We supply travelling welding cells to makers of cranes, excavators and rail frames. A hollow boom runs on a track over the workpiece, and we need a ceiling-mounted arc welding robot arm with eight axes to hang from its end. It must swing under the boom and weld both sides of a frame, and inside it, without the frame being turned over. Floor robots can't get in there.

The arm works two shifts amid spatter and dust. It must be able to clean its torch anywhere along the track, and must hold its pose when power fails. Wire, gas, water, air and power arrive through the boom. Loose hoses along the arm snag on workpieces, so we want as few as possible.

| Item | Target or limit |
|---|---|
| Volume | 150 a year |
| Driven axes | 8 |
| Reach, vertical turning axis to wrist centre | at least 2.1 m |
| Payload at the torch flange | 10 kg |
| Mass hung on the boom, without payload | at most 350 kg |
| Turn about the vertical | at least 450°, at 75°/s or more |
| Torch rotation | at least 600° |
| Repeatability at the wire tip | 0.2 mm |
| Welding | 400 A at 60% duty, 1.2 mm wire |
| Supply | 400 V, three-phase |
| Cost to make, without controller and welding source | at most €30,000 |

**Boom end.** The box is 280 mm wide and 240 high. Its vertical end plate takes eight M16 bolts centred on the box, in rows 135 mm apart and columns 155 apart, with none in the centre. Two 12 mm dowels stand 155 mm to either side of the centre; seen from the boom, the left one is 68 above it and the right one 68 below. The plate's opening is 260 by 120 mm, centred 40 above the pattern's centre.

# The design

**Spending eight axes under a boom**

The 2.1 m reach and the 10 kg payload set the loads. If one shoulder and one elbow made the whole reach, the shoulder would have to hold it all. I estimate 92 kg beyond the shoulder for an arm of 1.35 m. Stretched to 2.1 m, its moment grows with the square of the length, to about 1,160 Nm, and the payload adds 210.

So I put two vertical axes first. J1 carries a base arm 700 mm long, and J2 a second arm of 350 mm. Neither holds weight by motor torque. The shoulder J3, upper-arm roll J4, elbow J5, forearm roll J6, wrist tilt J7 and torch rotation J8 follow. Reach is 700 + 350 + 800 + 550 = 2,400 mm.

A straight base arm would be simpler, but with J2 level with J1 an upright forearm would put the wrist 40 mm above the boom's underside. The base arm therefore curves down 640 mm, which leaves the wrist 600 mm below the boom.

**Everything through the middle**

Cables and media go through the joints, so the reducers are hollow and each motor stands beside its axis. At J1 the guide tube has a 62 mm bore. The outermost loom reaches 30.3 mm from the axis, against a radius of 31, so the bore is full.

J1, J2, J4 and J6 use spur stages. At J3 a spur-driven motor would stand out on the feeder's side. A belt lets it fold back beside the shoulder, 293 mm from the axis and clear of the 145 mm radius disc. J5 uses the same 976 mm belt, which means one part to stock.

Clamp and clips divide the leads into free lengths, one for each joint from J1 to J6, except that J3 and J4 share one. J6 twists its leads most, 180° over 0.55 m, or 327° a metre, and they are made for 360°.

**What each joint needs and has**

- J1 carries about 262 kg, centred 1.01 m out: 262 × 9.81 × 1.01 = 2,600 Nm of tilt. The size 120 reducer's bearings are rated 3,920 Nm, and the controller limits acceleration with reach to stay within that. The motor gives 11.9 Nm × 3.2 × 36.75 × 0.8 = 1,120 Nm.
- J2 must pass looms of 28 and 23.4 mm side by side, and the next smaller reducer's tube has a bore of only 35. It takes the same size as J1, and its smaller motor gives 890 Nm.
- J3 holds (92 × 0.53 + 10 × 1.39) × 9.81 = 615 Nm at full stretch, by estimated masses. It has 910. The smaller reducer gives 265, so J3 takes the large one too. Buying one size for three axes serves the cost aim.
- J5 holds about 100 Nm and has 220. J4 sees that load plus up to 36 Nm from the 100 mm offset between roll axis and forearm, and has 265.
- J6 has 82 Nm, J7 31 and J8 16. At J7 that holds 10 kg up to 31 / 98 = 0.32 m from the tilt axis; the flange is at 0.043 m.

All eight motors have brakes and absolute encoders.

**A wrist with a hole in it**

A hose outside the wrist would wrap more than one and a half turns over 600° of torch rotation. Instead the 24 mm hose passes through a shaft with a 30 mm bore, turned from 42CrMo4. J8 alone twists the hose 360° over 1.8 m of free length, or 200° a metre.

The J7 and J8 motors sit in the forearm. J8's drive runs through the J7 reducer to a bevel pair with 3.5 minutes of play. The swan neck brings the wire tip back to within 5 mm of the J8 axis, so that play moves the tip by only 0.005 mm. J7 is less forgiving: the tip is 438 mm away, and one minute would move it 0.13 mm. J7 therefore gets a strain-wave reducer.

**Eight castings at 150 a year**

The links are curved, hollow and full of reducer and motor seats. Welded from 4 mm steel they would weigh 31 kg per square metre of wall; 7 mm of aluminium weighs 19. Permanent moulds are hard to pay off at this volume. So the seven links and the elbow cap are sand-cast in A356, heat-treated to T6 and then milled. They need 1.5° of draft, 3 mm of stock on most machined faces, and openings that hold the cores.

In the top housing, ribs of 32 by 27 mm feed the heavy bolt bosses. A wedge-shaped wall and four ribs stiffen the J1 seat. At the boom face the moment is about 3,440 Nm. Over 302 mm and three upper bolts that is 3.8 kN each, light work for M16.

Spur gears are hobbed from 16MnCr5 and case-hardened. Hub pulleys and the wrist body are machined from 6061. Covers and boxes are laser-cut sheet, bent where needed.

**Stopping after one and a half turns**

A fixed stop can't allow 540°. At J1 and J2 a striker first picks up a loose ring, then drags it until its tab meets a raised case screw, about 273° from mid-travel. The controller stops at 270°.

J3 turns 270°, so a fixed stop can limit it: a lug and two screw heads. At peak torque the motor alone presses with 2,450 / 0.157 = 15.6 kN. A web 32 mm wide and 30 deep ties the outer stop to the casting.

**Feeding wire and cleaning the torch**

With the feeder on the boom, the wire would be pushed through every joint. I hang it on the second arm, where a short hose under a spring balancer leads to the torch. That hose hangs outside, and so do the wire conduit's loop behind the feeder, two short water hoses, the valves' tubes and leads, and the ends of the J1 to J5 motor leads. The drive is live, so it stands on 15 mm of acetal. Its screws end in blind holes with about 3 mm of plastic beneath.

The torch must be cleaned anywhere on the track, so a reamer and a brush ride on the base arm's flanks. The brush motor is the highest thing on the base arm, and clears the boom by 46 mm.

**Building and servicing it**

The output dowels of J1 to J3 stand at 65 mm radius, and the wheels and pulley would cover the outputs' backs, where the press needs an anvil, so the dowels are pressed first. Top housing, base arm, second arm with both its drives, shoulder, upper arm, elbow and forearm follow. Leads are threaded from the motor's end and clipped into the socket last, so one lead can be replaced alone. A two-pin gauge zeroes each joint.

**Check against the brief**

- Axes: met, 8. Reach: met, 2.4 m.
- Payload: met for holding at full stretch, by the estimated masses and with its centre at the torch flange: 615 Nm of 910 at J3.
- Mass: my budget was 270 kg, but the pieces add up to about 307. That is within 350; to be confirmed by weighing.
- Turn about the vertical: met, 540° at 90°/s, which asks 1,764 rpm of a 2,000 rpm motor.
- Torch rotation: met, 720°. How much J4 and J6 add to the hose's twist is to be tested. If all their travel does, 660 / 1.8 = 367° a metre is over the 360° it is made for, and the controller must limit the sum.
- Repeatability: to be tested. One minute of play at J1 is 0.7 mm at full reach, so its reducer decides this: 0.2 mm leaves it under 0.3 minutes. Before release the supplier must confirm that, or J1 needs a finer one, and so may J2 and J3, where a minute is 0.5 and 0.4 mm.
- Welding: to be tested. The neck is rated 400 A at 60% and the connector 500 A, but the wire drive, the torch mount and the hose package still need a rating from their suppliers.
- Supply: met. The cabinet's drives give J7 and J8 230 V.
- Boom end: met, M16 at 155 by 135 mm, dowels at 155 and 68, and the socket plate's screws 0.75 mm inside the opening.
- Holding without power: missed at J3, J5, J7 and J8 if a belt breaks, and to be tested with whole belts. Every axis has a brake, but those of J3, J5, J7 and J8 act through belts. A broken belt lets that joint go. So before release J3 and J5, which hold up the arm, each need a second power-off brake on the reducer's input, behind the belt, that also drops when the belt breaks; its torque and room have to be worked out, and it adds mass and cost. The model doesn't have these brakes yet. J7 would drop only the wrist and its load, and J8's pulley stands 3.5 mm behind its own, so there the belt is changed every 8,000 hours, which is two years of two shifts on 250 days. An early break still lets the wrist go. Whether the buyer accepts that has to be asked; if not, J7 and J8 need brakes behind their belts too.
- Cleaning along the track, spatter and dust: to be tested.
- Two shifts: not shown. The life of reducers, bearings and gears has to be worked out.
- Both sides of a frame, and inside: not shown. The model welds one straight seam; reach and clearance, also the hoses', have to be worked out on the buyer's frames.
- Cost: not costed, so still to be added up against €30,000. Sand castings, one large reducer size and the shared belt serve it.

Other weak spots:
- The wrist sinks an estimated 5 mm at full reach. Calibration has to remove it.
- The J3 stop's web reaches an estimated 125 MPa under the motor's push, against a yield of 165. The arm's motion at 120°/s adds at least (92 × 0.53² + 10 × 1.39²) × 2.09² / 2 = 99 J. Up to yield the web has only 15.6 × 40 / 125 = 5 kN left for that, which takes 20 mm even with nothing in reserve. So a safe stop at full speed is missed. Before release it needs both a stronger web and a buffer; their sizes for push and motion together, and the travel that they cost, have to be worked out. The model doesn't have either yet.
- The stops of J1 and J2 aren't safe at full speed either. J1's motor alone presses an M10 screw with 2,940 / 0.1165 = 25 kN and J2's with 21, and class 8.8 yields in shear at about 21. The arm's motion adds at least 262 × 1.01² × 1.57² / 2 = 330 J. Both joints need stronger stops with a buffer, still to be sized and drawn.
- Each moving alone, J6 to J8 need 5,600 to 6,000 rpm at top speed, about twice their motors' rated speed, and J2 to J4 run up to 27% over theirs. The supplier must confirm that.
- An emergency stop may load the J1 bearings to twice their rated 3,920 Nm. Before release the supplier must confirm 7,840 Nm as a momentary load, or J1 needs a larger, heavier reducer.
- The torch's hose and the conduit's loop can still snag on a workpiece.

design.py (build123d, millimetres) builds the pieces and their assembly, and ends with product, the parts list, where each made piece names the folder of its shop programs. Its other words: bodies: what moves as one, the first standing still; joins: how the copies of a body hold; joints: a tree, each at 0 in the pose drawn; couples: gears, screws, belts and cables; followers: pushed along until they touch; cables: drawn only; order: each copy with the way it comes from, and how far; show: about six seconds of the product at work; stands: false if it is held, hung or bolted down; mounted: what a wall, door or bench holds; carries: the load of its use; yearly: how many are made in a year; spec: the ratings, loads, sizes and flows of such a product; drives: what moves each axis; tools: tool points with their payload. Part 1 of 5:

FILE: design.py
import functools
import math
from bisect import bisect
from itertools import accumulate, groupby
from types import SimpleNamespace as Sizes

from build123d import *


def ring(pcd, count, start=None):
    """Hole centres on a pitch circle; they straddle the +x axis unless a start angle is given."""
    start = 180 / count if start is None else start
    return [polar(pcd / 2, start + 360 * k / count) for k in range(count)]


def polar(radius, angle):
    return (radius * math.cos(math.radians(angle)), radius * math.sin(math.radians(angle)))


def corners(x, y, centre=(0, 0)):
    return [(centre[0] + i * x / 2, centre[1] + j * y / 2) for i, j in ((1, 1), (-1, 1), (-1, -1), (1, -1))]


def moved(on, x=0, y=0, z=0, turn=0):
    """A plane shifted along its own axes, then turned about its normal."""
    return Plane(on.location * Pos(x, y, z) * Rot(0, 0, turn))


def facing_down(z):
    return Plane((0, 0, z), (1, 0, 0), (0, 0, -1))


def facing_front(y):
    return Plane((0, y, 0), (1, 0, 0), (0, -1, 0))


def facing_back(y):
    return Plane((0, y, 0), (1, 0, 0), (0, 1, 0))


def facing_left(x):
    return Plane((x, 0, 0), (0, 1, 0), (-1, 0, 0))


def facing_right(x):
    return Plane((x, 0, 0), (0, 1, 0), (1, 0, 0))


def flipped(on):
    return Plane(on.origin, on.x_dir, -on.z_dir)


def spigot(d):
    """What goes into a seat of this size; milled seats over 100 scatter more than bored ones."""
    return d - (0.04 if d <= 100 else 0.12 if d <= 200 else 0.16)


def belt_centres(length, small, large):
    """Centre distance at which a stock belt lies taut on two pitch diameters."""
    free = length - math.pi * (small + large) / 2
    return (free + math.sqrt(free**2 - 2 * (large - small) ** 2)) / 4


# ---------------------------------------------------------------- axes

BASE_REACH, BASE_DROP = 700, 640  # J1 to J2
SHOULDER = (350, -415)  # J3 from J2: out, down
ROLL = (315, 100, -32)  # J4 output face from J3: along the arm, to the far side, down
UPPER_ARM, FOREARM = 800, 550
ELBOW_X = UPPER_ARM - ROLL[0]
ROOT_Z = 195  # J6 output face from the elbow
WRIST_Z = FOREARM - ROOT_Z
WRIST_TILT = -92

# ---------------------------------------------------------------- shop sizes

PITCH = {3: 0.5, 4: 0.7, 5: 0.8, 6: 1, 8: 1.25, 10: 1.5, 12: 1.75, 16: 2}
TAP_DRILL = {3: 2.5, 4: 3.3, 5: 4.2, 6: 5, 8: 6.8, 10: 8.5, 12: 10.2, 16: 14}
CLEARANCE = {3: 3.4, 4: 4.5, 5: 5.5, 6: 6.6, 8: 9, 10: 11, 12: 13.5}
HEAD = {3: 5.5, 4: 7, 5: 8.5, 6: 10, 8: 13, 10: 16, 12: 18}  # ISO 4762
BUTTON = {3: (5.7, 1.65), 4: (7.6, 2.2), 5: (9.5, 2.75), 6: (10.5, 3.3)}  # ISO 7380
WASHER = {5: (5.3, 10, 1), 6: (6.4, 13, 3), 12: (13, 24, 2.5)}  # ISO 7089; M6 is a thick, hardened one
KEY_SIZE = {3: 2.5, 4: 3, 5: 4, 6: 5, 8: 6, 10: 8, 12: 10}
DRILL_POINT, JIG_POINT = (0.5 / math.tan(math.radians(angle / 2)) for angle in (140, 118))
DRAFT, STOCK, LEAD_IN = 1.5, 3, 0.6
RING_GRIP = 0.02  # comes off the seat of a bearing's outer ring
BACKLASH = 0.08  # comes off every tooth
COVER = 2  # flat covers
CABLE_HOLE = 22  # takes a grommet
ZERO_HOLE = (4, 3)  # one on each side of a joint: at its zero, a gauge with two pins goes into both

# ---------------------------------------------------------------- drives

# Hollow reducers. z = 0 is the output face and the unit lies below it; circles are (pitch diameter, count, thread).
# screws: lengths for case, output and hub; tube: outside, bore, flange, length; seal: outside, width, place.
MAIN = Sizes(flange=250, body=199, out=170, bore=71, front=-6, top=-24, seat=-46, back=-70, hub=100, end=-85, pilot=3, ratio=36.75, through=False,
             case_holes=(233, 12, 10), out_holes=(130, 8, 12), hub_holes=(86, 6, 6), dowel=10, screws=(40, 40, 16), web=9, tube=(68, 62, 84, 118), seal=(85, 8, -108))
ARM = Sizes(flange=182, body=140, out=124, bore=43, front=-5, top=-17, seat=-35, back=-55, hub=66, end=-68, pilot=3, ratio=36.57, through=True,
            case_holes=(166, 6, 8), out_holes=(100, 8, 8), hub_holes=(55, 4, 5), dowel=8, screws=(30, 70, 16), web=10, tube=(40, 35, 54, 98), seal=(52, 7, -87))
ROLLER = Sizes(flange=115, body=88, out=78, bore=29, front=-4, top=-12, seat=-24, back=-44, hub=46, end=-55, pilot=3, ratio=80, through=True,
               case_holes=(103, 6, 5), out_holes=(62, 6, 6), hub_holes=(38, 4, 4), dowel=5, screws=(20, 55, 12), web=7, tube=(27, 23, 37, 84), seal=(37, 7, -77))
TILTER = Sizes(flange=80, body=60, out=53, bore=19, front=-3, top=-7, seat=-15, back=-27, hub=34, end=-35, pilot=1.5, ratio=100, through=True,
               case_holes=(71, 6, 4), out_holes=(43, 6, 4), hub_holes=(27, 3, 3), dowel=4, screws=(16, 35, 12), web=7.5, tube=None)
TUBE_FLANGE = 4
TUBE_RING = Sizes(cord=1.5, wide=2, deep=1.2)  # O-ring in a rebate under the tube's flange, squeezed 20%
OUTPUT_WALL = 22  # the links' plates on the main reducers

# Travelling stops of J1 and J2. A striker drags a ring's tab round until it meets a raised screw of the reducer's case, 273 degrees from mid-travel.
STOP_RING = Sizes(bore=MAIN.body + 0.6, outside=215, thick=10, play=0.3, screws=(-45, -15, 15, 45))
BASE_TAB, MAIN_TAB = (84, 200), (72, 143)  # width, outer radius
STRIKER = Sizes(d=26, high=9, spigot=18, deep=14)
MAIN_STRIKER = (0, 134)  # a screw's head under the main axis flange
STOP_ANGLE = {1: 90, 2: 0}  # where the collar's sector lies

# Servo motors. z = 0 is the flange, the shaft points up; keys to DIN 6885.
THICK_SHAFT = Sizes(d=22, shoulder=6, end=60, key=6, key_high=2.5, set_screw=(6, 6), set_at=20, hub=40)
THIN_SHAFT = Sizes(d=14, shoulder=4, end=34, key=5, key_high=2, set_screw=(4, 4), set_at=12, hub=26)
BIG_MOTOR = Sizes(side=130, flange=12, pilot=110, pcd=145, m=8, length=205, shaft=THICK_SHAFT, plug=28, grooves=())
BASE_MOTOR = Sizes(**{**vars(BIG_MOTOR), "length": 300, "grooves": (-16, 0, 16)})
MID_MOTOR = Sizes(side=100, flange=12, pilot=95, pcd=115, m=8, length=190, shaft=THICK_SHAFT, plug=24, grooves=())
ROLL_MOTOR = Sizes(**{**vars(MID_MOTOR), "length": 230})
SMALL_MOTOR = Sizes(side=60, flange=9, pilot=50, pcd=70, m=5, length=140, shaft=THIN_SHAFT, plug=16, grooves=())
GEARED = Sizes(side=40, length=142, pilot=26, holes=corners(31, 31), shaft=10, flat=4, end=37)  # J7 and J8: a gearbox of 40 and a braked motor of 102

# Spur stages and timing belts. Grooves are HTD, to ISO 13050: depth, radius at the root and at the tips.
MAIN_WHEEL, MAIN_PINION = Sizes(module=2, teeth=96, width=20), Sizes(module=2, teeth=30, width=24)
ARM_WHEEL, ARM_PINION = Sizes(module=1.5, teeth=88, width=16), Sizes(module=1.5, teeth=36, width=20)
ROLLER_WHEEL, ROLLER_PINION = Sizes(module=1, teeth=64, width=12), Sizes(module=1, teeth=30, width=14)
BEVEL = Sizes(module=1.25, pinion=18, ring=48, face=7, backlash=0.015)  # lapped together, 3.5 minutes of play at the torch
WIDE_BELT = Sizes(pitch=8, line=0.69, depth=3.6, root=2.65, tip=1, back=2.4, width=20, face=24, length=976, small=22)
SLIM_BELT = Sizes(pitch=5, line=0.57, depth=2.2, root=1.6, tip=0.5, back=1.6, width=9, face=13, length=530, small=20)
GROOVE_FLARE = 6
SHOULDER_TEETH, ELBOW_TEETH, WRIST_TEETH = 72, 52, 30
TAKE_UP = 1.5  # each belted motor slides so far either way, to fit and tension its belt
SLIDING_SCREW = 6  # its washer bridges the 9 mm holes of a belted motor's flange
JACK = Sizes(block=(40, 14), gap=5, screws=[(13, 0), (-13, 0)], length=30)  # its screw pushes the motor, and keeps the belt taut


def pulley_d(belt, teeth):
    return belt.pitch * teeth / math.pi - 2 * belt.line


def belt_span(belt, teeth):
    return belt_centres(belt.length, belt.pitch * belt.small / math.pi, belt.pitch * teeth / math.pi)


def spur_stage(reducer, unit, wheel, pinion, motor, angle, turn=0):
    """Where the motor stands whose pinion meshes with the wheel on a reducer's hub."""
    teeth_end = unit.end + unit.pilot + (pinion.width - wheel.width) / 2
    return moved(reducer, *polar(wheel.module * (wheel.teeth + pinion.teeth) / 2, angle), teeth_end - motor.shaft.end, turn)


def belt_stage(reducer, unit, teeth, angle, turn=0):
    """Where the motor stands whose belt drives the pulley on a reducer's hub; its shaft points the other way."""
    far_side = unit.end + unit.pilot - WIDE_BELT.face
    return flipped(moved(reducer, *polar(belt_span(WIDE_BELT, teeth), angle), far_side + THICK_SHAFT.end, turn))


# Each reducer and motor in the frame of the link that carries it. A motor's plugs look along its own +x.
MOTOR_ANGLE = {1: 90, 2: 135, 3: -137, 4: -68, 5: 180, 6: -90}
R1 = facing_down(0)
R2 = Plane.XY.offset(20)
R3 = moved(facing_back(-20), SHOULDER[0], -SHOULDER[1])
R4 = moved(facing_right(ROLL[0]), *ROLL[1:])
R5 = moved(facing_front(8), ELBOW_X)
R6 = Plane.XY.offset(ROOT_Z)
R7 = moved(facing_front(42), 0, WRIST_Z)
M1 = spur_stage(R1, MAIN, MAIN_WHEEL, MAIN_PINION, BASE_MOTOR, MOTOR_ANGLE[1], -90)
M2 = spur_stage(R2, MAIN, MAIN_WHEEL, MAIN_PINION, BIG_MOTOR, MOTOR_ANGLE[2], -90)
M3 = belt_stage(R3, MAIN, SHOULDER_TEETH, MOTOR_ANGLE[3], -135)
M4 = spur_stage(R4, ARM, ARM_WHEEL, ARM_PINION, ROLL_MOTOR, MOTOR_ANGLE[4], 0)
M5 = belt_stage(R5, ARM, ELBOW_TEETH, MOTOR_ANGLE[5], 90)
M6 = spur_stage(R6, ROLLER, ROLLER_WHEEL, ROLLER_PINION, SMALL_MOTOR, MOTOR_ANGLE[6], 0)
GEARED_X, GEARED_Y = 20.5, 68
GEARED_Z = WRIST_Z - math.sqrt(belt_span(SLIM_BELT, WRIST_TEETH) ** 2 - GEARED_X**2)
M7, M8 = (Plane((side * GEARED_X, GEARED_Y, GEARED_Z), (0, 0, 1), (0, 1, 0)) for side in (1, -1))
TILT_BELT_Y, TORCH_BELT_Y = 75.5, 92  # near faces of the wrist pulleys

# ---------------------------------------------------------------- castings
# Rows of a skin: two points in the parting plane, half the width, and how full the section is at each point.

SIDE = Plane.YZ

# Top housing, from the J1 output face.
TOP_ROWS = [((-250, z), (400, z), 194, 3, 10) for z in (-40, 110)] + [
    ((-249, 200), (400, 200), 193, 3, 10), ((-240, 265), (400, 265), 188, 3, 10), ((-216, 315), (400, 315), 174, 3, 10),
    ((-180, 344), (400, 344), 150, 3, 10), ((-130, 362), (400, 362), 110, 3, 10)]
TOP = Sizes(wall=6, skirt=16, floor=(116, 127), roof=352, flange_y=265, flange=(388, 334), flange_thick=15, bolt_boss=(40, 34), boss_r=134, boss_z=43, feeding_pad=((-80, -16), (56, 120)))
RIB = 8
TOP_WEDGE = ((22, -174), (200, -67))  # from the nose to each side wall
TOP_RIBS = [((110, 60), (200, 60)), ((60, 110), (60, 260))]  # with the wedge they hold the J1 seat to 0.6 mrad under 2,600 Nm
ARCH = [(-320, -50), (-122, -50), (-196, 80, 60), (-222, 112, 20), (-320, 112)]
SLOT = Sizes(y=-212, x=58, end=38, waist=26)
MOTOR_WELL = (170, 206, 30, -108)  # width, length, corner, centre
BOOM_FACE = moved(facing_back(TOP.flange_y), 0, -(TOP.skirt + TOP.flange[1] / 2))
BOOM_BOLTS = [(x, y) for x in (-155, 0, 155) for y in (-135, 0, 135) if x or y]  # M16
BOLT_RIB = (32, 27)  # width and depth of the ribs that feed the bolts' bosses from the +x wall
BOOM_DOWELS = [(-155, 68), (155, -68)]  # D12
SOCKET_SHEET = 4
SOCKET_FACE = moved(BOOM_FACE, 0, -38, -SOCKET_SHEET)
SOCKET_PLATE, SOCKET_OPENING = (264, 124, 14), (230, 90, 12)
SOCKET_SCREWS = corners(246, 106)
HARNESS_SOCKET = (48, 0)
HARNESS_SCREWS, HARNESS_OPENING = corners(130, 32, HARNESS_SOCKET), (112, 36, 4)  # heavy-duty connector, size 24B
GLANDS, GLAND_THREAD = [(-45, 0), (-92, 0)], 32  # welding current and water; wire, gas and air
TOP_EARTH = Plane((-50, -40, TOP.floor[1]), (0, 1, 0), (0, 0, 1))
FRONT_PLUG = moved(facing_front(-244), 0, 166)
NOSE_PLUG, NOSE_FLAT = moved(facing_front(-181), 0, 88), (24, 26, 4)
TOP_ZERO = moved(facing_front(-184), 0, 62)
SIDE_PLUG, DIMPLE = moved(facing_left(-173), -95, -205), (96, 84, 10)
DIMPLE_WALL, SIDE_BOSS = 9, (30, 14)  # behind the dimple; diameter and depth of the plug's boss

# Curved base arm, from the J1 output face.
BASE_ROWS = [
    ((-207, -84), (-207, -20), 20, 3, 5), ((-202, -100), (-202, -14), 50, 3, 6), ((-187, -116), (-187, -12), 93, 3.8, 7),
    ((-160, -129), (-160, -12), 137, 4.8, 8), ((-120, -139), (-120, -12), 176, 5.6, 8), ((-65, -150), (-65, -12), 206, 6, 8),
    ((5, -164), (5, -12), 218, 6, 8), ((75, -178), (75, -12), 210, 6, 8), ((140, -191), (140, -13), 184, 6, 7),
    ((200, -202), (202, -20), 148, 5.4, 5), ((255, -210), (268, -34), 127, 5, 4), ((325, -219), (354, -56), 118, 5, 3.5),
    ((410, -238), (462, -80), 115, 5, 3.2), ((480, -270), (600, -118), 115, 5, 3), ((520, -312), (716, -176), 116, 5, 2.8),
    ((542, -360), (790, -255), 118, 5, 2.7), ((550, -420), (835, -355), 124, 4.8, 2.6), ((547, -490), (857, -468), 139, 4.6, 2.6),
    ((538, -570), (864, -565), 159, 4.6, 2.6), ((535, -640), (865, -640), 165, 4.8, 2.6), ((535, -680), (865, -680), 165, 4.8, 2.6)]
BASE_WALL = 7
HEAD_ROOF = [(150, -OUTPUT_WALL - STOCK), (190, -30), (236, -30), (450, -15)]  # its underside: diameter, z; carries 2,600 Nm into the walls
BASE_EARTH = moved(facing_down(-OUTPUT_WALL), 0, 42, turn=180)
HEAD_WEB = [(84, -210), (84, 120), (114, 330)]  # each side of the J1 screws, from the nose into the neck's walls
HEAD_WEB_SIDE = [(-220, 0), (-220, -104), (70, -122), (150, -200), (340, -230), (340, 0)]
RIB_PATH = [(-10, -80), (70, -90), (140, -98), (205, -107), (275, -120), (422, -152), (545, -198), (632, -262), (680, -352), (696, -448), (698, -545)]
RIB_HEIGHTS = [213, 217, 192, 155, 133, 124, 124, 125, 129, 141, 151]
RIB_WIDTH = 44
HEAD_COVER_SEAT = moved(Plane(Pos(0, 0, -158) * Rot(180 - 11.5, 0, 0)), 0, 4)
HEAD_COVER = (282, 318, 135)
HEAD_SCREWS = [(side * x, y) for x, y in ((55, 142), (68, -136)) for side in (1, -1)]
HEAD_LUG = (-188, 36)  # place and diameter; it carries the striker
NOSE_POCKET = moved(facing_down(-74), 0, -HEAD_LUG[0])
NECK_PLUG = Plane(Pos(0, 232, -210) * Rot(180 - 7, 0, 0))
SERVICE_SEAT = Plane(Pos(0, BASE_REACH + 4, -172) * Rot(-33, 0, 0))  # over the J2 screws
SERVICE_COVER, SERVICE_SCREWS = (190, 240, 84), [(0, 112), (0, -112), *corners(172, 96)]
LIFTING_EYE = Plane((0, 310, -40))  # M12
CLAMP = Sizes(seat=-48, foot=-67, axis=-135, screws=[(38, 0), (-38, 0)])  # holds the harness under the lifting boss
LEDGE = 15  # under a flat cover
TYPE_PADS = [(104, (538, -535), (533, -596)), (66, (534, -602), (533, -630))]  # width, upper and lower edge
FOOT = Sizes(plate=290, holes=(266, 8, 10), sunk=10.5, ring=(236, 70))
CLEANER_AT = (625, -405)
CLEANER_PAD_X, CLEANER_SCREWS = 156, corners(60, 110)
CLEANER_HOLES = [(CLEANER_AT[0] + y, CLEANER_AT[1] + z) for y, z in CLEANER_SCREWS]

# Angled arm, from J2 at the seam; its outlines are (x, z).
ANGLED = Sizes(front=-165, parting=-66, keel=-32, top=-3, block=(-105, 167, 90), wall=9, plate=4, plate_from=(-56, -62), nose=113, boss=136)
ANGLED_FRONT = [(-165, 30), (-165, -218, 14), (-128, -222, 30), (170, -398), SHOULDER, (440, -345), (222, -58, 30), (165, -58), (165, 30)]
BELLY = [(-128, -244, 30), (150, -244 - 278 * 176 / 298)]
ANGLED_BACK = [(-168, 30), (-168, -236, 14), *BELLY, SHOULDER, (442, -343), (224, -55, 30), (168, -55), (168, 30)]
ANGLED_KEEL = [(-168, -90), (-168, -236, 14), *BELLY, (150, -330, 20), (30, -270, 40), (30, -90)]
ANGLED_OPENING = [(-30, -122, 10), (-30, -250, 10), (178, -376, 10), (266, -462, 10), (392, -318, 10), (240, -122, 10)]
SIDE_PLATE = [(-54, -64, 6), (-54, -266, 10), (170, -398), SHOULDER, (440, -345), (219, -64, 26)]
SIDE_SCREWS = [(-44, -160), (84, -76), (278, -150), (128, -361), (20, -296), (322, -517), (432, -482), (448, -378)]
FOUR_SCREWS = corners(47, 94, (-100, -122))  # they blank the holes for a second feeder
SCREW_BOSS = {4: 14, 6: 16}  # diameters behind the front wall
DUCT = (41, -208)  # cable way under J2: radius, bottom
BOOM_Z, BOOM_SCREWS = -21, (-80, -52, 82, 110)
UNDERSIDE = Plane((-128, -168, -222), (298, 0, -176), Vector(0, 102, -22).cross(Vector(298, 0, -176)))
CONDUIT_EXIT, CONDUIT_SCREWS = moved(UNDERSIDE, 56, -54), [(0, 22), (0, -22)]
MEDIA_FACE = moved(facing_left(-164), -100, 152)
MEDIA_SCREWS = [(0, 36), (0, -36)]
MOTOR_CABLES, DUCT_FLOOR = [(-15, -12), (15, -12)], facing_down(DUCT[1] + 2)
VALVE_CABLES = moved(facing_back(ANGLED.keel), -126, 196)
GUARD = Sizes(y=-128, reach=(38, 90), posts=[(262, -205), (96, -292), (215, -290)], post=20, clip_turns=(210, 60, 235))  # keeps the leads off the J3 belt
ANGLED_EARTH = moved(facing_front(-88), 226, -176, turn=160)
MAIN_GREASE = [moved(facing_left(-161), M2.origin.Y, 72), moved(facing_down(-100), 8, -76)]  # filler and drain
SHOULDER_STOPS = moved(facing_back(ANGLED.parting + STOCK), SHOULDER[0], -SHOULDER[1]), [polar(157, -22), polar(157, -92)]  # two screw heads that meet the shoulder's lug
EAR_WEB = Sizes(width=32, deep=27)  # joins the outer stop's ear to the nose, and feeds it

# Shoulder housing, from J3.
SHOULDER_PARTING = ROLL[2] / 2
DISC = [(145, -60), (145, -22), (138, -4), (116, 20), (104, 66)]  # radius, y
COLLAR = [(98, 186), (119, 204), (125, 226), (125, 360)]  # radius, x
NEAR_NECK = [((40, -50), (40, 56), 138, 4, 2.5, 96), ((120, -46), (120, 62), 122, 3.5, 2.6, 98), ((180, -30), (180, 76), 98, 3, 3, 102),
             ((240, -17), (240, 90), 70, 2.5, 3, 94)]
FAR_NECK = [((104, -10), (104, 60), 100, 3, 2.5, 44), ((150, 0), (150, 128), 96, 3, 2.5, 46), ((195, 10), (195, 172), 90, 3, 2.5, 48),
            ((225, 10), (225, 180), 86, 3, 2.5, 48)]
SHOULDER_COVER, SHOULDER_SCREWS = 196, ring(182, 6)
SHOULDER_LUG = [(-24, -138), (-9, -165, 4), (9, -165, 4), (24, -138)]  # x, z
SHOULDER_EARTH = moved(R3.offset(OUTPUT_WALL), -SHOULDER[0], SHOULDER[1] - 42)
ROLL_FILLER = moved(facing_back(M4.origin.Y + 55), 244, 10 - M4.origin.Z)
ROLL_DRAIN = moved(facing_down(M4.origin.Z - 56), 244, -M4.origin.Y)
ROLL_CABLE = Plane((160, 128, -5), (0, 0, 1), (-0.75, 0.66, 0)).offset(8.2)

# Outer upper arm, from the J4 output face.
UPPER_ROWS = [((50, 14), (50, 96), 82, 8, 3), ((100, 14), (100, 114), 90, 8, 3.6), ((190, 16), (190, 138), 89, 8, 5), ((300, 18), (300, 144), 89, 8, 6),
              ((400, 19), (400, 144), 96, 8, 6), ((455, 20), (455, 144), 104, 8, 6), ((ELBOW_X, 20), (ELBOW_X, 144), 106, 8, 6),
              *(((ELBOW_X + x, 20), (ELBOW_X + x, y), half, 8, 6) for x, y, half in ((36, 144, 100), (68, 144, 81), (92, 142, 53), (103, 136, 25), (105.5, 128, 10)))]
DRUM = [(0, -30), (216, -30), (216, 46), (250, 48), (250, 66), (236, 73), (0, 78)]
CHANNEL = Sizes(x=(81, 388), half=76, floor=38, web=49)
WEB_BOSS = (355, 0)
ELBOW_COVER_Y, ELBOW_COVER, ELBOW_SCREWS = 145, 174, ring(160, 6)
WEB_CABLE = (235, 52)
HAND_SEAT = Plane(Pos(180, 133, 0) * Rot(0, 0, 8) * Rot(-90, 0, 0))  # over the motor's pulley and the start of its belt
HAND_COVER, HAND_SCREWS = (160, 104, 30), corners(100, 89)
UPPER_EARTH = moved(facing_back(CHANNEL.web + 8), 230, turn=-90)
UPPER_CLIPS = [Plane((150, 66, 81.5), (0, 1, 0), (0, 0, -1)), Plane((300, 135.3, 34), (0, 0, -1), (0, -1, 0))]
CLIP_WALL = 8
DRIVER_HOLES = facing_right(ELBOW_X + 104), [p for p in ring(*ARM.case_holes[:2]) if p[0] > CHANNEL.web]  # in line with two screws of the J4 reducer
DRIVER_PLUG = 6  # how deep their plugs sit

# Elbow housing and its cap, from the elbow.
ELBOW = Sizes(half=110, chamfer=40, wall=7, back=-126, cone=(105, 189), nose=68, cap=-184, ledge=(118, 136), plate=(162, 8))
ELBOW_PLATE_SCREWS, CAP_SCREWS = ring(149, 4), corners(162, 162)
HATCH_SEAT = moved(facing_left(-ELBOW.half + 3), 0, 4)
HATCH, HATCH_SCREWS = (112, 206, 12), corners(76, 191)
HATCH_FEED = 60  # width of the pad that feeds the hatch's ledge from the nose
ELBOW_PAD = Plane((94, 0, -20), (0, 1, 0), (-1, 0, 0))
ELBOW_CLIP, ELBOW_EARTH = moved(ELBOW_PAD, -19, 20), moved(ELBOW_PAD, -19, -24, turn=-60)
ELBOW_GREASE = [moved(facing_back(ELBOW.half - 2), x, -127) for x in (-20, 20)]  # filler and drain

# Forearm, from the J6 output face.
FORE_ROWS = [((-68, -20), (68, -20), 68, 2, 2), ((-68, 0), (68, 0), 68, 2, 2), ((-58, 30), (69, 30), 63, 2.3, 2.4), ((-36, 75), (84, 75), 60, 2.8, 3.4),
             ((-10, 125), (106, 125), 59, 4, 5), ((9, 180), (110, 180), 58, 5.5, 6), ((18, 255), (110, 255), 57, 7, 6), ((24, 286), (110, 286), 56, 7, 6),
             ((36, 320), (110, 320), 55, 7, 6), ((38, WRIST_Z), (110, WRIST_Z), 55, 8, 6),
             *(((38, WRIST_Z + z), (110, WRIST_Z + z), half, 8, 6) for z, half in ((20, 51), (37, 41), (49, 25), (54.4, 8)))]
FORE = Sizes(wall=5.5, inner=45, outer=109, bay=86, bridge=(115, 131), cover=(102, 105))
FORE_SCREWS = [(38, 293), (-38, 293), (24, 108.5), (-24, 108.5), (48, 210), (-48, 210)]
FORE_EARTH = moved(facing_back(17), 0, -142, turn=90)
BEARING_CAP = Sizes(spigot=89, deep=3, boss=44, high=6, screws=[polar(48.5, -angle) for angle in (-12, 56, 124, 192)])
GEARED_PLATE, GEARED_SLOTS = (40, 60, 5), [(x, sum(FORE.bridge) / 2) for x in (-11, 11)]
GEARED_SCREWS = [(side * GEARED_X + x, z) for side in (1, -1) for x, z in GEARED_SLOTS]

# ---------------------------------------------------------------- wrist and torch; z runs along J8 to the torch, y along J7

WRIST = Sizes(r=43, flat=43.5, half=34, bore=64, bevel=2.5, cap=(84, 5), cap_screws=ring(73, 4))
TORCH_BEARING, TORCH_BEARINGS_Z = (40, 52, 7), (22, -32)  # 61808
PINION_BEARINGS = [((12, 28, 8), 34), ((8, 22, 7), 106)]  # 6001 and 608, and their y
HOLLOW = Sizes(bore=30, shoulder=44, flange=(64, 35, 43), end=-51, thread=-39, key=(5, 14, -17, 1.9), screws=ring(55, 4), dowel=(27.5, 0))
RING_GEAR_Z = (-25, -9)
MOUNT_END, NECK_START = 126, 104
NECK = Sizes(d=22, way=9, radius=60, feeds=(101, 55, 30), bends=(34, -62))
NECK_PLUG_END = Sizes(d=28, key=(4, 15.5, 10), collar=(32, 3), thread=(36, 14))
HOLDER = Sizes(thread=(12, 10), seat=17, nose=(13, 34), gas=(6.5, 21))
NOZZLE = Sizes(d=28, skirt=-14, seat=7, thread=(24, 17), cone=24, mouth=(18, 15), end=62)
STICK_OUT = 12

# ---------------------------------------------------------------- feeder; x runs down the angled arm, z stands off its side

FEED_TILT = -31
FEEDER = moved(facing_front(ANGLED.front), 170, -400, turn=FEED_TILT)
FEED = Sizes(length=205, width=235, height=77, slope=57, sheet=2, lip=25, wire=(114, 47))
FEED_SLOPE = Plane((0, 0, 0), (1, 0, 0), (0, -math.sin(math.radians(FEED.slope)), math.cos(math.radians(FEED.slope))))
INSULATOR, INSULATOR_AT = (184, 130, 15), (104, 156)
FEED_SCREWS = [(20, 104), (20, 200), (189, 164), (189, 142)]  # 8 and more from live metal
INLET_BUSH, SOCKET_BUSH = (25, 16), (40, 34)  # thread and bore
PRESS_NUT = {4: (5.4, 2, 8, 3.2), 5: (6.4, 4, 10, 5)}  # hole, shank, body and its height
DRIVE_SCREWS, ROLL_AT = corners(76, 40, (102, 120)), (102, 132.8)
HINGES_X, HINGE_AT = (42, 163), 26
HINGE_SCREWS, HINGE_HIGH = corners(26, 26), 7
FEED_WAY, FEED_SLOT = (50, 60), (74, 54, 18)  # for the cables
WATER_PORTS, BUTTONS = [(34, 17), (56, 17)], [(62, 50), (80, 27)]
BOARD, BOARD_AT, BOARD_SCREWS, STANDOFF = (70, 44, 1.6), (132, 56), corners(62, 36), 8
STANDOFF_D = 4.2  # self-clinching
BOARD_PLUGS = Sizes(control=(-32, 0), valve=(0, 19), collision=(16, 19), inch=(32, -6), gas=(32, 6))

# ---------------------------------------------------------------- hose boom, media group, cleaning units

BOOM_PATH, BOOM_BAR = [(1090, -240), (666, -319), (128, ANGLED.front), (-95, ANGLED.front)], (25, 6)
BOOM_TIP = Plane((*BOOM_PATH[0], BOOM_Z), Vector(*BOOM_PATH[0]) - Vector(*BOOM_PATH[1]), Vector(*BOOM_PATH[0]).sub(Vector(*BOOM_PATH[1])).cross(Vector(0, 0, 1)))
BALANCER_AT = moved(BOOM_TIP, -196)
SADDLE_AT, HOOK = Plane((1072, -250, -352), (5, 1, -5), (5, 5, 6)), 44
MEDIA_BLOCK, MEDIA_PORTS = (80, 100, 34), [(-22, y) for y in (-30, -10, 10, 30)]
MEDIA_SHEET, MEDIA_PLATE_Y = 4, -22
VALVE_AT, REGULATOR_AT, FITTING_SCREWS = (-232, -126), (-300, -150), [(16, 0), (-16, 0)]
BRACKET, SPACER = Sizes(y=(-55, 65), high=170, reach=36, sheet=3), (17, 45)
BOX_X, BOX_SHEET, BOX_LIP = CLEANER_PAD_X + BRACKET.sheet + SPACER[1], 3, 22
# Boxes, from the middle of their four screws: limits along the arm's side and upward, and how far they stand out.
REAMER_BOX = Sizes(x=(-195, 48), y=(-146, 115), out=172, front=-1)
BRUSH_BOX = Sizes(x=(-150, 65), y=(-130, 104), out=164, front=1)
REAMER_AT, BRUSH_AT = (-115, 85), (-6, 98)  # along the side, outward
REAMER_AXIS, REAMER_WINDOW = (22, 70), (20, 60)  # up and outward; how far its window rises over it, and its width
REAMER_SCREWS, BRUSH_SCREWS = corners(100, 90, REAMER_AT), corners(88, 102)

# ---------------------------------------------------------------- the harness

# Where each lead or loom lies in the bores of J1 and J2: x, y and its diameter
LANES = Sizes(arm=(15, -11, 23.4), feeder=(3, 15, 28), wire=(-21, -4, 14), j2=(-17, 18, 10), j3=(23, 9, 10), gas=(-4, -7, 6), air=(-4, -14, 6), valve=(-10, -1, 4),
              reamer=(3, -25, 7), blow=(-5, -22, 6), brush=(-13, -21, 7))
TUBE_LANE, BASE_EARTH_LANE = (0, 0, 13), (-19, -17)
ARM_LOOM = Sizes(places=ring(14.2, 5, 0), earths=[polar(9.9, angle) for angle in (180, 324, 108, 252, 36)])  # J4 to J8, and an earth wire in each gap
FEEDER_LOOM = Sizes(weld=(0, 5.5), water=[(-9.5, -2.2), (9.5, -2.2)], motor=(2, -8.5), control=(-5.8, -9))
CLIP = Sizes(band=1.2, foot=2, wide=15, reach=19)

# ---------------------------------------------------------------- shapes that several pieces use

machined = []  # the cuts of the piece last built, in their order


def rounded(w, h, r):
    """A rectangle with round corners; a slot or a circle where the radius takes up a whole side."""
    with BuildSketch(mode=Mode.PRIVATE) as outline:
        if w == h == 2 * r:
            Circle(r)
        elif min(w, h) == 2 * r:
            SlotOverall(max(w, h), min(w, h), rotation=90 * (h > w))
        else:
            RectangleRounded(w, h, r)
    return outline.face()


def polygon(points):
    """A face through (x, y) corners; a third number rounds that corner."""
    with BuildSketch(mode=Mode.PRIVATE) as outline:
        Polygon(*[p[:2] for p in points], align=None)
        for x, y, r in (p for p in points if len(p) > 2):
            fillet(outline.vertices().sort_by_distance((x, y, 0))[0], r)
    face = outline.face()
    return face if face.normal_at().Z > 0 else -face


def prism(on, outline, z0, z1):
    return Solid.extrude(on.offset(z0) * outline, on.z_dir * (z1 - z0))


def rod(on, d, z0, z1):
    return Solid.make_cylinder(d / 2, z1 - z0, on.offset(z0))


def spun(on, profile):
    """The solid that a (diameter, z) profile sweeps about the plane's normal."""
    points = [Vector(d / 2, 0, z) for d, z in profile]
    return on * Solid.revolve(Face(Wire.make_polygon(points)), 360, Axis.Z)


def turned(profile):
    """Adds a lathe-turned body from its (diameter, z) profile."""
    machined[:] = [dict(kind="turned", profile=profile)]
    with BuildSketch(Plane.XZ) as half:
        add(polygon([(d / 2, z) for d, z in profile]))
    revolve(half.sketch, Axis.Z)


def blank(shape):
    """Starts a machined piece from its casting or block."""
    machined[:] = [dict(kind="blank", shape=shape)]
    add(shape)


def cut(*tools):
    add(list(tools), mode=Mode.SUBTRACT, clean=False)


def face_off(on, stock=12):
    """Mills off all that stands above the plane."""
    machined.append(dict(kind="face", on=on, stock=stock))
    cut(prism(on, Face.make_rect(2400, 2400), 0, stock))


def pocket(on, w, h, r, depth, above=0, lead=0):
    """A milled pocket below the plane, cleared to `above` over it, with a lead-in chamfer if it is round."""
    machined.append(dict(kind="pocket", on=on, w=w, h=h, r=r, depth=depth, above=above, lead=lead))
    if lead:
        cut(spun(on, [(0, -depth), (w, -depth), (w, -lead), (w + 2 * lead, 0), (0, 0)]))
    else:
        cut(prism(on, rounded(w, h, r), -depth, above))


def bore(on, d, depth, above=0, lead=0):
    pocket(on, d, d, d / 2, depth, above, lead)


def drilled(on, points, d, depth, above=0):
    machined.append(dict(kind="drill", on=on, points=points, d=d, depth=depth, above=above))
    cut(*(spun(moved(on, *p), [(0, above), (d, above), (d, -depth), (0, -depth - d * DRILL_POINT)]) for p in points))


def reamed(on, points, d, depth):
    """Dowel holes, H7."""
    machined.append(dict(kind="ream", on=on, points=points, d=d, depth=depth, above=0))
    core, end = d - 0.2, -depth - 1
    cut(*(spun(moved(on, *p), [(0, 0), (d, 0), (d, -depth), (core, -depth), (core, end), (0, end - core * DRILL_POINT)]) for p in points))


def counterbored(on, points, d, depth, above=0):
    machined.append(dict(kind="counterbore", on=on, points=points, d=d, depth=depth, above=above))
    cut(*(rod(moved(on, *p), d, -depth, above) for p in points))


def tapped(on, points, m, depth):
    machined.append(dict(kind="tap", on=on, points=points, d=m, depth=depth, above=0))
    core, end = TAP_DRILL[m], -depth - 2 * PITCH[m]
    cut(*(spun(moved(on, *p), [(0, 0), (m, 0), (m, -depth), (core, -depth), (core, end), (0, end - core * DRILL_POINT)]) for p in points))


def jig_drilled(on, points, d, depth, above=0, tap=False):
    """Holes drilled in a jig, for covers, plugs and cables; with `tap`, d is the thread."""
    machined.append(dict(kind="jig", on=on, points=points, d=d, depth=depth, above=above, tap=tap))
    core, end = (TAP_DRILL[d], -depth - 2 * PITCH[d]) if tap else (d, -depth)
    steps = [(d, -depth), (core, -depth)] if tap else []
    cut(*(spun(moved(on, *p), [(0, above), (d, above), *steps, (core, end), (0, end - core * JIG_POINT)]) for p in points))


def plain_holes(on, points, d, depth):
    """Holes of a bought part, or holes that the laser cuts."""
    cut(*(rod(moved(on, *p), d, -depth, 0) for p in points))


def section(a, b, half, n_a, n_b, other=None, ruled=False):
    """A link's outline between the points a and b of its parting plane, `half` wide (`other` below).

    n says how full it is toward a and toward b: 2 is an ellipse, 6 nearly square. Both sides lean in for draft.
    """
    a, b = Vector(*a), Vector(*b)
    centre, along = (a + b) / 2, (b - a) / 2
    edges = []
    for side, half in ((1, half), (-1, half if other is None else other)):
        lean, fine = min(math.tan(math.radians(DRAFT)) * half / along.length, 0.5), []
        for k in range(241):
            c, s = math.cos(k * math.pi / 240), math.sin(k * math.pi / 240) * (0 < k < 240)
            power = 2 / (n_b if c > 0 else n_a)
            fine.append((math.copysign(abs(c) ** power, c) * (1 - lean * s**power) * along.length, side * half * s**power))
        place = lambda u, w: centre + along.normalized() * u + Vector(0, 0, w)
        if ruled:
            edges += [Edge.make_line(place(*p), place(*q)) for p, q in zip(fine[::15], fine[15::15])]
            continue
        run = [0, *accumulate(math.dist(p, q) for p, q in zip(fine, fine[1:]))]
        spots = [fine[0]]
        for k in range(1, 16):
            i = bisect(run, run[-1] * k / 16) - 1
            t = (run[-1] * k / 16 - run[i]) / (run[i + 1] - run[i])
            spots.append([p + (q - p) * t for p, q in zip(fine[i], fine[i + 1])])
        points = [place(*p) for p in spots + [fine[-1]]]
        ways = [(along * -lean + Vector(0, 0, way * side * half)).normalized() * (run[-1] / 16) for way in (1, -1)]
        edges.append(Edge.make_spline(points, ways, parameters=list(range(17)), scale=False))
    return Wire(edges)


def even(rows, count):
    """Rows at even steps, on curves that pass through the given ones and never overshoot them."""
    steps = [math.hypot(math.dist(a[:4], b[:4]) / math.sqrt(2), b[4] - a[4]) for a, b in zip(rows, rows[1:])]
    rates = [[(v - u) / h for u, v in zip(a, b)] for a, b, h in zip(rows, rows[1:], steps)]
    slopes = [rates[0], *([2 * p * q / (p + q) if p * q > 0 else 0 for p, q in zip(a, b)] for a, b in zip(rates, rates[1:])), rates[-1]]
    out = []
    for i in range(count):
        s, k = i * sum(steps) / (count - 1), 0
        while k < len(steps) - 1 and s > steps[k]:
            s, k = s - steps[k], k + 1
        t, h = s / steps[k], steps[k]
        weights = ((1 + 2 * t) * (1 - t) ** 2, t * (1 - t) ** 2 * h, t * t * (3 - 2 * t), t * t * (t - 1) * h)
        out.append([sum(w * v for w, v in zip(weights, column)) for column in zip(rows[k], slopes[k], rows[k + 1], slopes[k + 1])])
    return out


def skin(rows, parting, wall=0, count=20, ruled=False):
    """A smooth solid through rows (a, b, half width, n at a, n at b); with a wall, the room inside it."""
    rows = even([(*a, *b, *rest) for a, b, *rest in rows], count)
    wires = []
    for k, row in enumerate(rows):
        before, after = rows[max(k - 1, 0)], rows[min(k + 1, count - 1)]
        a, b = Vector(*row[:2]), Vector(*row[2:4])
        inward = (b - a).normalized()
        shifts = [Vector(*after[i : i + 2]) - Vector(*before[i : i + 2]) for i in (0, 2)]
        runs = [max(s.cross(inward).length, 1e-3) for s in shifts]
        thick = [wall * min(s.length / run, 2.5) for s, run in zip(shifts, runs)]
        flank = wall * min(math.hypot(1, 2 * (after[4] - before[4]) / sum(runs)), 2.5)
        wires.append(parting * section(a + inward * thick[0], b - inward * thick[1], row[4] - flank, *row[5:7], *(other - flank for other in row[7:]), ruled=ruled))
    return Solid.make_loft(wires, ruled)


def drafted(parting, outline, up, down, angle=None):
    """An outline in the parting plane, drawn `up` and `down` with draft."""
    halves = [Solid.extrude_taper(parting * outline, parting.z_dir * way, angle or DRAFT) for way in (up, -down) if way]
    return halves[0].fuse(*halves[1:]) if len(halves) > 1 else halves[0]


def casting(outside, *cores):
    """What the metal fills: the pattern's body less its cores."""
    shape = outside
    for core in cores:
        shape = shape.cut(core)
    return shape.solids().sort_by(SortBy.VOLUME)[-1]


def drawn_round(r, offset):
    """A circle whose centre lies `offset` above the parting line, with the two short flats on each side that let it leave the sand."""
    tip = Vector(r + abs(offset) * math.tan(math.radians(DRAFT)), -offset)
    at, spread = math.degrees(math.atan2(tip.Y, tip.X)), math.degrees(math.acos(r / tip.length))
    upper, lower = polar(r, at + spread), polar(r, at - spread)
    across = lambda p: (-p[0], p[1])
    tip = (tip.X, tip.Y)
    lines = [(lower, tip), (tip, upper), (across(upper), across(tip)), (across(tip), across(lower))]
    arcs = [(upper, (0, r), across(upper)), (across(lower), (0, -r), lower)]
    return Wire([*(Edge.make_line(*e) for e in lines[:2]), Edge.make_three_point_arc(*arcs[0]), *(Edge.make_line(*e) for e in lines[2:]), Edge.make_three_point_arc(*arcs[1])])


def slab(x, y, z):
    """A box between the given limits."""
    return Solid.make_box(x[1] - x[0], y[1] - y[0], z[1] - z[0], Plane((x[0], y[0], z[0])))


def rib(a, b, z0, z1):
    """An upright wall between two points of the plan."""
    a, b = Vector(*a), Vector(*b)
    return prism(Plane((a + b) / 2, b - a, (0, 0, 1)), rounded((b - a).length + RIB, RIB, RIB / 2), z0, z1)


def both_sides(lines):
    return [[(side * x, y) for x, y in line] for line in lines for side in (1, -1)]


def wrapped(*circles):
    """The outline of a band round (x, y, r) circles, taken anticlockwise."""
    touches = []
    for (x0, y0, r0), (x1, y1, r1) in zip(circles, circles[1:] + circles[:1]):
        touches.append(math.degrees(math.atan2(y1 - y0, x1 - x0) - math.acos((r0 - r1) / math.hypot(x1 - x0, y1 - y0))))
    on = lambda c, angle: Vector(c[0], c[1]) + Vector(*polar(c[2], angle))
    edges = []
    for k, c in enumerate(circles):
        start, sweep = touches[k - 1], (touches[k] - touches[k - 1]) % 360
        edges.append(Edge.make_three_point_arc(on(c, start), on(c, start + sweep / 2), on(c, start + sweep)))
        edges.append(Edge.make_line(on(c, touches[k]), on(circles[(k + 1) % len(circles)], touches[k])))
    return Face(Wire(edges))


def flank(gear, teeth, backlash, count=5):
    """(radius, half the tooth's angle) along an involute flank of 20 degrees, from root to tip."""
    pitch, involute = gear.module * teeth / 2, lambda angle: math.tan(angle) - angle
    base, root, tip = pitch * math.cos(math.radians(20)), pitch - 1.25 * gear.module, pitch + gear.module
    at_base = (math.pi * gear.module / 2 - backlash) / 2 / pitch + involute(math.radians(20))
    radii = [root + (tip - root) * k / (count - 1) for k in range(count)]
    return [(r, math.degrees(at_base - involute(math.acos(min(base / r, 1))))) for r in radii]


def hobbed(gear, z0, z1):
    """Cuts the teeth of a spur gear, the first one on +x."""
    machined.append(dict(kind="hob", gear=gear, z0=z0, z1=z1))
    side, step, edges = flank(gear, gear.teeth, BACKLASH), 360 / gear.teeth, []
    (root, wide), (tip, narrow) = side[0], side[-1]
    for at in (k * step for k in range(gear.teeth)):
        edges.append(Edge.make_spline([Vector(*polar(r, at - a)) for r, a in side]))
        edges.append(Edge.make_line(polar(tip, at - narrow), polar(tip, at + narrow)))
        edges.append(Edge.make_spline([Vector(*polar(r, at + a)) for r, a in side[::-1]]))
        edges.append(Edge.make_line(polar(root, at + wide), polar(root, at + step - wide)))
    cut(prism(Plane.XY, Face(Wire.make_circle(tip + 5), [Wire(edges)]), z0, z1))


def belt_groove(belt, teeth):
    """The groove on +x, from one land round to the next: arcs (start, middle, end) and lines (start, end)."""
    outside, along, across = pulley_d(belt, teeth) / 2, Vector(*polar(1, GROOVE_FLARE)), Vector(*polar(1, 90 + GROOVE_FLARE))
    centre = Vector(outside - belt.depth + belt.root, 0)
    beside = centre + across * (belt.root + belt.tip)
    nose = beside + along * (math.sqrt((outside - belt.tip) ** 2 - beside.dot(across) ** 2) - beside.dot(along))
    land, top, foot = nose.normalized() * outside, nose - across * belt.tip, centre + across * belt.root
    half = [(land, nose + (nose.normalized() - across).normalized() * belt.tip, top), (top, foot)]
    other = [tuple(Vector(p.X, -p.Y) for p in part[::-1]) for part in half[::-1]]
    return [*half, (foot, centre - Vector(belt.root, 0), other[0][0]), *other]


def pulley_outline(belt, teeth):
    groove, step, edges = belt_groove(belt, teeth), 360 / teeth, []
    land = (groove[-1][-1], Vector(*polar(pulley_d(belt, teeth) / 2, -step / 2)), groove[0][0].rotate(Axis.Z, -step))
    for k in range(teeth):
        parts = [[p.rotate(Axis.Z, -k * step) for p in part] for part in (*groove, land)]
        edges += [Edge.make_line(*part) if len(part) == 2 else Edge.make_three_point_arc(*part) for part in parts]
    return Wire(edges)


def grooved(belt, teeth, z0, z1):
    """Cuts the grooves of a timing pulley."""
    outside = pulley_d(belt, teeth) / 2
    machined.append(dict(kind="grooves", on=Plane.XY.offset(z1), teeth=teeth, outside=outside, groove=belt_groove(belt, teeth), d=math.floor(2 * belt.root), depth=z1 - z0))
    cut(prism(Plane.XY, Face(Wire.make_circle(outside + 5), [pulley_outline(belt, teeth)]), z0, z1))


def keyed(shaft, z0, z1):
    """Broaches a DIN 6885 keyway on +x."""
    machined.append(dict(kind="keyway", w=shaft.key, to=shaft.d / 2 + shaft.key_high + 0.3, z0=z0, z1=z1))
    cut(slab((0, shaft.d / 2 + shaft.key_high + 0.3), (-shaft.key / 2, shaft.key / 2), (z0, z1)))


def profiled(outline, z0, z1):
    """Starts a piece that is milled from a block, with its outline."""
    machined[:] = [dict(kind="block", outline=outline, z0=z0, z1=z1)]
    add(prism(Plane.XY, outline, z0, z1))


def bevelled(on, outline, size):
    """Chamfers the outline's edge at the plane."""
    machined.append(dict(kind="bevel", on=on, outline=outline, size=size))
    rim = [f for f in faces().filter_by(GeomType.PLANE) if abs(on.to_local_coords(f.center()).Z) < 1e-6 and f.normal_at().dot(on.z_dir) > 0.99]
    chamfer(rim[0].outer_wire().edges(), size)


def folded(on, path, thickness, z0, z1, radius=1):
    """Sheet bent along a path of (x, y) corners, lying to its left; the inner radius is given in thicknesses."""
    points = [Vector(*p) for p in path]
    ways = [(b - a).normalized() for a, b in zip(points, points[1:])]
    lefts = [Vector(-w.Y, w.X) for w in ways]
    near, far = [tuple(points[0])[:2]], [tuple(points[0] + lefts[0] * thickness)[:2]]
    for point, before, after in zip(points[1:], lefts, lefts[1:]):
        mitre, turns_left = (before + after) / (1 + before.dot(after)), before.cross(after).Z > 0
        near.append((point.X, point.Y, thickness * (radius + turns_left)))
        far.append((*tuple(point + mitre * thickness)[:2], thickness * (radius + (not turns_left))))
    near.append(tuple(points[-1])[:2])
    far.append(tuple(points[-1] + lefts[-1] * thickness)[:2])
    return prism(on, polygon(near + far[::-1]), z0, z1)


def sheet(shape, thickness):
    """Starts a laser-cut piece."""
    machined[:] = [dict(kind="sheet", thickness=thickness)]
    add(shape)

# ---------------------------------------------------------------- seats that the links share


def case_seat(reducer, unit, depth, recess=STOCK):
    """Flange seat, H7 pilot bore and tapped holes for a reducer's case."""
    seat, (pcd, count, m) = reducer.offset(unit.seat), unit.case_holes
    bore(seat.offset(recess), unit.flange + 3, recess, above=1)
    bore(seat, unit.body, depth, lead=LEAD_IN)
    tapped(seat, ring(pcd, count), m, 2 * m + 1.5)


def output_seat(reducer, unit):
    """H7 recess, dowel hole, cable bore and screw holes for a reducer's output flange."""
    face, (pcd, count, m) = flipped(reducer), unit.out_holes
    bore(face.offset(unit.pilot), unit.out, unit.pilot, lead=LEAD_IN)
    if unit.tube:
        bore(face, unit.tube[1], OUTPUT_WALL + 2 * STOCK)
    if unit.dowel:
        reamed(face, [(pcd / 2, 0)], unit.dowel, unit.dowel + 1)
    if unit.through:
        tapped(face, ring(pcd, count), m, 2 * m + 1.5)
    else:
        drilled(face, ring(pcd, count), CLEARANCE[m], OUTPUT_WALL + 2 * STOCK)


def screw_seats(reducer, unit):
    """One flat seat under the washers of the output screws."""
    pcd, _, m = unit.out_holes
    bore(reducer.offset(OUTPUT_WALL + STOCK), pcd + WASHER[m][1] + 2, STOCK, above=1.5)


def motor_seat(flange, motor, depth, stock=STOCK, above=1):
    """Pad, H7 pilot bore and tapped holes for a servo motor."""
    face = flipped(flange)
    pocket(face.offset(stock), motor.side + 3, motor.side + 3, 11, stock, above)
    bore(face, motor.pilot, depth, lead=LEAD_IN)
    tapped(face, ring(motor.pcd, 4), motor.m, 2 * motor.m)


def sliding_seat(flange, motor, reducer, depth, stock=STOCK):
    """Pad, slot for the pilot and tapped holes for a motor that slides along its belt."""
    face, pad, slot = flipped(flange), motor.side + 3 + 2 * TAKE_UP, motor.pilot + 0.2
    pocket(face.offset(stock), pad, pad, 11, stock, above=1)
    along = (reducer.origin - face.origin).project_to_plane(Plane((0, 0, 0), z_dir=face.z_dir))
    pocket(Plane(face.origin, along, face.z_dir), slot + 2 * TAKE_UP, slot, slot / 2, depth)
    tapped(face, ring(motor.pcd, 4), SLIDING_SCREW, 14)
    jack = jack_seat(flange, motor, reducer)
    pocket(jack.offset(stock), JACK.block[0] + 8, JACK.block[1] + 12, 11, stock, above=1)
    tapped(jack, JACK.screws, 5, 13)


def jack_seat(flange, motor, reducer):
    """Beside the side of the motor's flange that faces the reducer; y points at the motor."""
    face = flipped(flange)
    way = max((face.x_dir, -face.x_dir, face.y_dir, -face.y_dir), key=(reducer.origin - face.origin).dot)
    return Plane(face.origin + way * (motor.side / 2 + JACK.gap + JACK.block[1] / 2), face.z_dir.cross(way), face.z_dir)


def gear_room(reducer, unit, flange, wheel, pinion, motor):
    """The core for a reducer's body, its wheel and the pinion."""
    floor = unit.seal[2] + 2
    across = wheel.module * (pinion.teeth + 2) + 8
    return [rod(reducer, unit.body - 2 * STOCK, floor + STOCK, unit.seat + 8), rod(reducer, unit.tube[0], floor - 40, floor + 8),
            rod(flange, across, -10, motor.shaft.end + 3), rod(flange, motor.pilot - 2 * STOCK, -10, 4)]


def seal_seat(reducer, unit):
    d, width, z = unit.seal
    bore(reducer.offset(z + 2), d, width + 2, lead=LEAD_IN)
    bore(reducer.offset(z - width), unit.tube[0] + 6, 20)


def hatch(seat, cover, depth, out=40, gap=1.5):
    """The core for an opening with a ledge, and its print."""
    w, h, r = cover
    core_print = prism(seat, rounded(w + 2 * gap, h + 2 * gap, r + gap), 0, out)
    return prism(seat, rounded(w - 2 * LEDGE, h - 2 * LEDGE, max(r - LEDGE, 8)), -depth, 1), core_print


def plug_seat(on, d, above, depth=16):
    counterbored(on, [(0, 0)], d, 0, above)
    tapped(on, [(0, 0)], 12, depth)


def grease_hole(on, depth):
    """A plug's seat, drilled on into a spur stage's room."""
    plug_seat(on, 20, 6, 18)
    drilled(on, [(0, 0)], TAP_DRILL[12], depth)


def earth_hole(on):
    jig_drilled(on, [(0, 0)], 6, 12, tap=True)


def zero_hole(on):
    jig_drilled(on, [(0, 0)], *ZERO_HOLE, above=3)


# ---------------------------------------------------------------- top housing


@functools.cache
def top_housing_mould():
    """Body, core and core prints. The mould parts at x = 0."""
    half, high = TOP.flange[0] / 2, TOP.skirt + TOP.flange[1]
    ridge = lambda z: prism(facing_front(0), polygon([(-260, -60), (260, -60), (260, z - 9), (0, z), (-260, z - 9)]), -TOP.flange_y - 30, 300)
    outside = skin(TOP_ROWS, SIDE, count=14) & ridge(TOP.roof)
    flange = drafted(SIDE, polygon([(TOP.flange_y - 30, -40), (TOP.flange_y + 34, -40), (TOP.flange_y + 34, high + 5.5), (TOP.flange_y - 30, high + 5.5)]), half, half)
    dimple = drafted(SIDE_PLUG, rounded(*DIMPLE), 40, 0, -10)
    body = outside.fuse(flange).cut(dimple)

    room = skin(TOP_ROWS, SIDE, TOP.wall, 14) & ridge(TOP.roof - TOP.wall - 2)
    nose = M1.origin.Y - 12
    boss = prism(Plane.XY, wrapped((0, 0, TOP.boss_r), (0, nose, 46)), TOP.boss_z, TOP.floor[0] + 1)
    haunch = spun(Plane.XY, [(0, TOP.floor[0] - 10), (2 * TOP.boss_r - 2, TOP.floor[0] - 10), (2 * TOP.boss_r + 20, TOP.floor[0] + 1), (0, TOP.floor[0] + 1)])
    boss = boss.fuse(haunch, *(rib(*line, TOP.boss_z + 1, TOP.floor[0] + 2) for line in both_sides([TOP_WEDGE, *TOP_RIBS])))
    motor_pad = prism(flipped(M1), rounded(146, 146, 20), -16, STOCK)
    dimple_wall = prism(SIDE_PLUG, rounded(DIMPLE[0] + 2 * DIMPLE_WALL, DIMPLE[1] + 2 * DIMPLE_WALL, DIMPLE[2] + DIMPLE_WALL), -DIMPLE_WALL, 30)
    solid = [slab((-220, 220), (-260, 400), TOP.floor), slab((90, 220), *TOP.feeding_pad), slab((-220, 220), (TOP.flange_y - TOP.flange_thick, 400), (-60, 400)),
             dimple_wall, rod(SIDE_PLUG, SIDE_BOSS[0], -SIDE_BOSS[1], 0), rod(FRONT_PLUG, 44, -15, 10), *(rod(moved(BOOM_FACE, *p), TOP.bolt_boss[0], -TOP.bolt_boss[1], 0) for p in BOOM_BOLTS)]
    rows = {y: min(x for x, row in BOOM_BOLTS if row == y and (y or x > 0)) for _, y in BOOM_BOLTS}  # the middle row is parted by the socket's opening
    upper_edge = lambda y: y - BOLT_RIB[0] * (1 if y == min(rows) else 0.5)  # the top rib runs into the roof
    room = room.cut(*solid).cut(*(BOOM_FACE * slab((x, 220), (upper_edge(y), y + BOLT_RIB[0] / 2), (-BOLT_RIB[1], 0)) for y, x in rows.items()))
    room = Compound(room.solids()).cut(boss).cut(motor_pad)
    under = slab((-230, 230), (-275, TOP.flange_y + 40), (-44, TOP.skirt))
    arch = prism(SIDE, polygon(ARCH), -230, 230) & slab((-230, 230), (-275, 0), (-44, 200))
    rear = slab((-230, 230), (TOP.flange_y + STOCK, TOP.flange_y + 40), (-44, high + 12))
    well = prism(moved(Plane.XY, 0, MOTOR_WELL[3]), rounded(*MOTOR_WELL[:3]), 230, TOP.roof + 40)
    slot = [prism(moved(Plane.XY, 0, SLOT.y), rounded(2 * SLOT.x, SLOT.waist, SLOT.waist / 2), 100, 150),
            *(rod(moved(Plane.XY, side * SLOT.x, SLOT.y + 3), SLOT.end, 100, 150) for side in (1, -1))]
    sockets = prism(SOCKET_FACE, rounded(*SOCKET_OPENING), -50, 20)
    core = under.fuse(*room.solids(), arch.cut(boss), rear, well, *slot, sockets, *gear_room(R1, MAIN, M1, MAIN_WHEEL, MAIN_PINION, BASE_MOTOR))
    return body, core, [under, arch, rear, well]


def make_top_housing():
    with BuildPart() as housing:
        blank(casting(*top_housing_mould()[:2]))
        face_off(Plane.XY.offset(TOP.skirt + TOP.flange[1]))
        motor_seat(M1, BASE_MOTOR, 8)
        case_seat(R1, MAIN, MAIN.seat - MAIN.seal[2] - 2)
        seal_seat(R1, MAIN)
        face_off(BOOM_FACE)
        pocket(SOCKET_FACE.offset(SOCKET_SHEET), SOCKET_PLATE[0] + 2, SOCKET_PLATE[1] + 2, SOCKET_PLATE[2] + 1, SOCKET_SHEET)
        tapped(BOOM_FACE, BOOM_BOLTS, 16, 26)
        reamed(BOOM_FACE, BOOM_DOWELS, 12, TOP.flange_thick + 1)
        tapped(SOCKET_FACE, SOCKET_SCREWS, 5, 14)
        plug_seat(FRONT_PLUG, 40, 14)
        pocket(NOSE_PLUG, *NOSE_FLAT, 0, above=6)
        tapped(NOSE_PLUG, [(0, 0)], 12, 16)
        jig_drilled(SIDE_PLUG, [(0, 0)], 12, 18, tap=True)
        earth_hole(TOP_EARTH)
        zero_hole(TOP_ZERO)
    return housing.part


# ---------------------------------------------------------------- curved base arm


def side_rib():
    """The long rib on both flanks, as one body through the arm."""
    rows = []
    for k, (point, high) in enumerate(zip(RIB_PATH, RIB_HEIGHTS)):
        way = (Vector(*RIB_PATH[min(k + 1, len(RIB_PATH) - 1)]) - Vector(*RIB_PATH[max(k - 1, 0)])).normalized()
        across = Vector(-way.Y, way.X) * RIB_WIDTH * (0.4 if k in (0, len(RIB_PATH) - 1) else 0.6)
        rows.append((tuple(Vector(*point) - across)[:2], tuple(Vector(*point) + across)[:2], high, 9, 9))
    return skin(rows, SIDE, count=18)
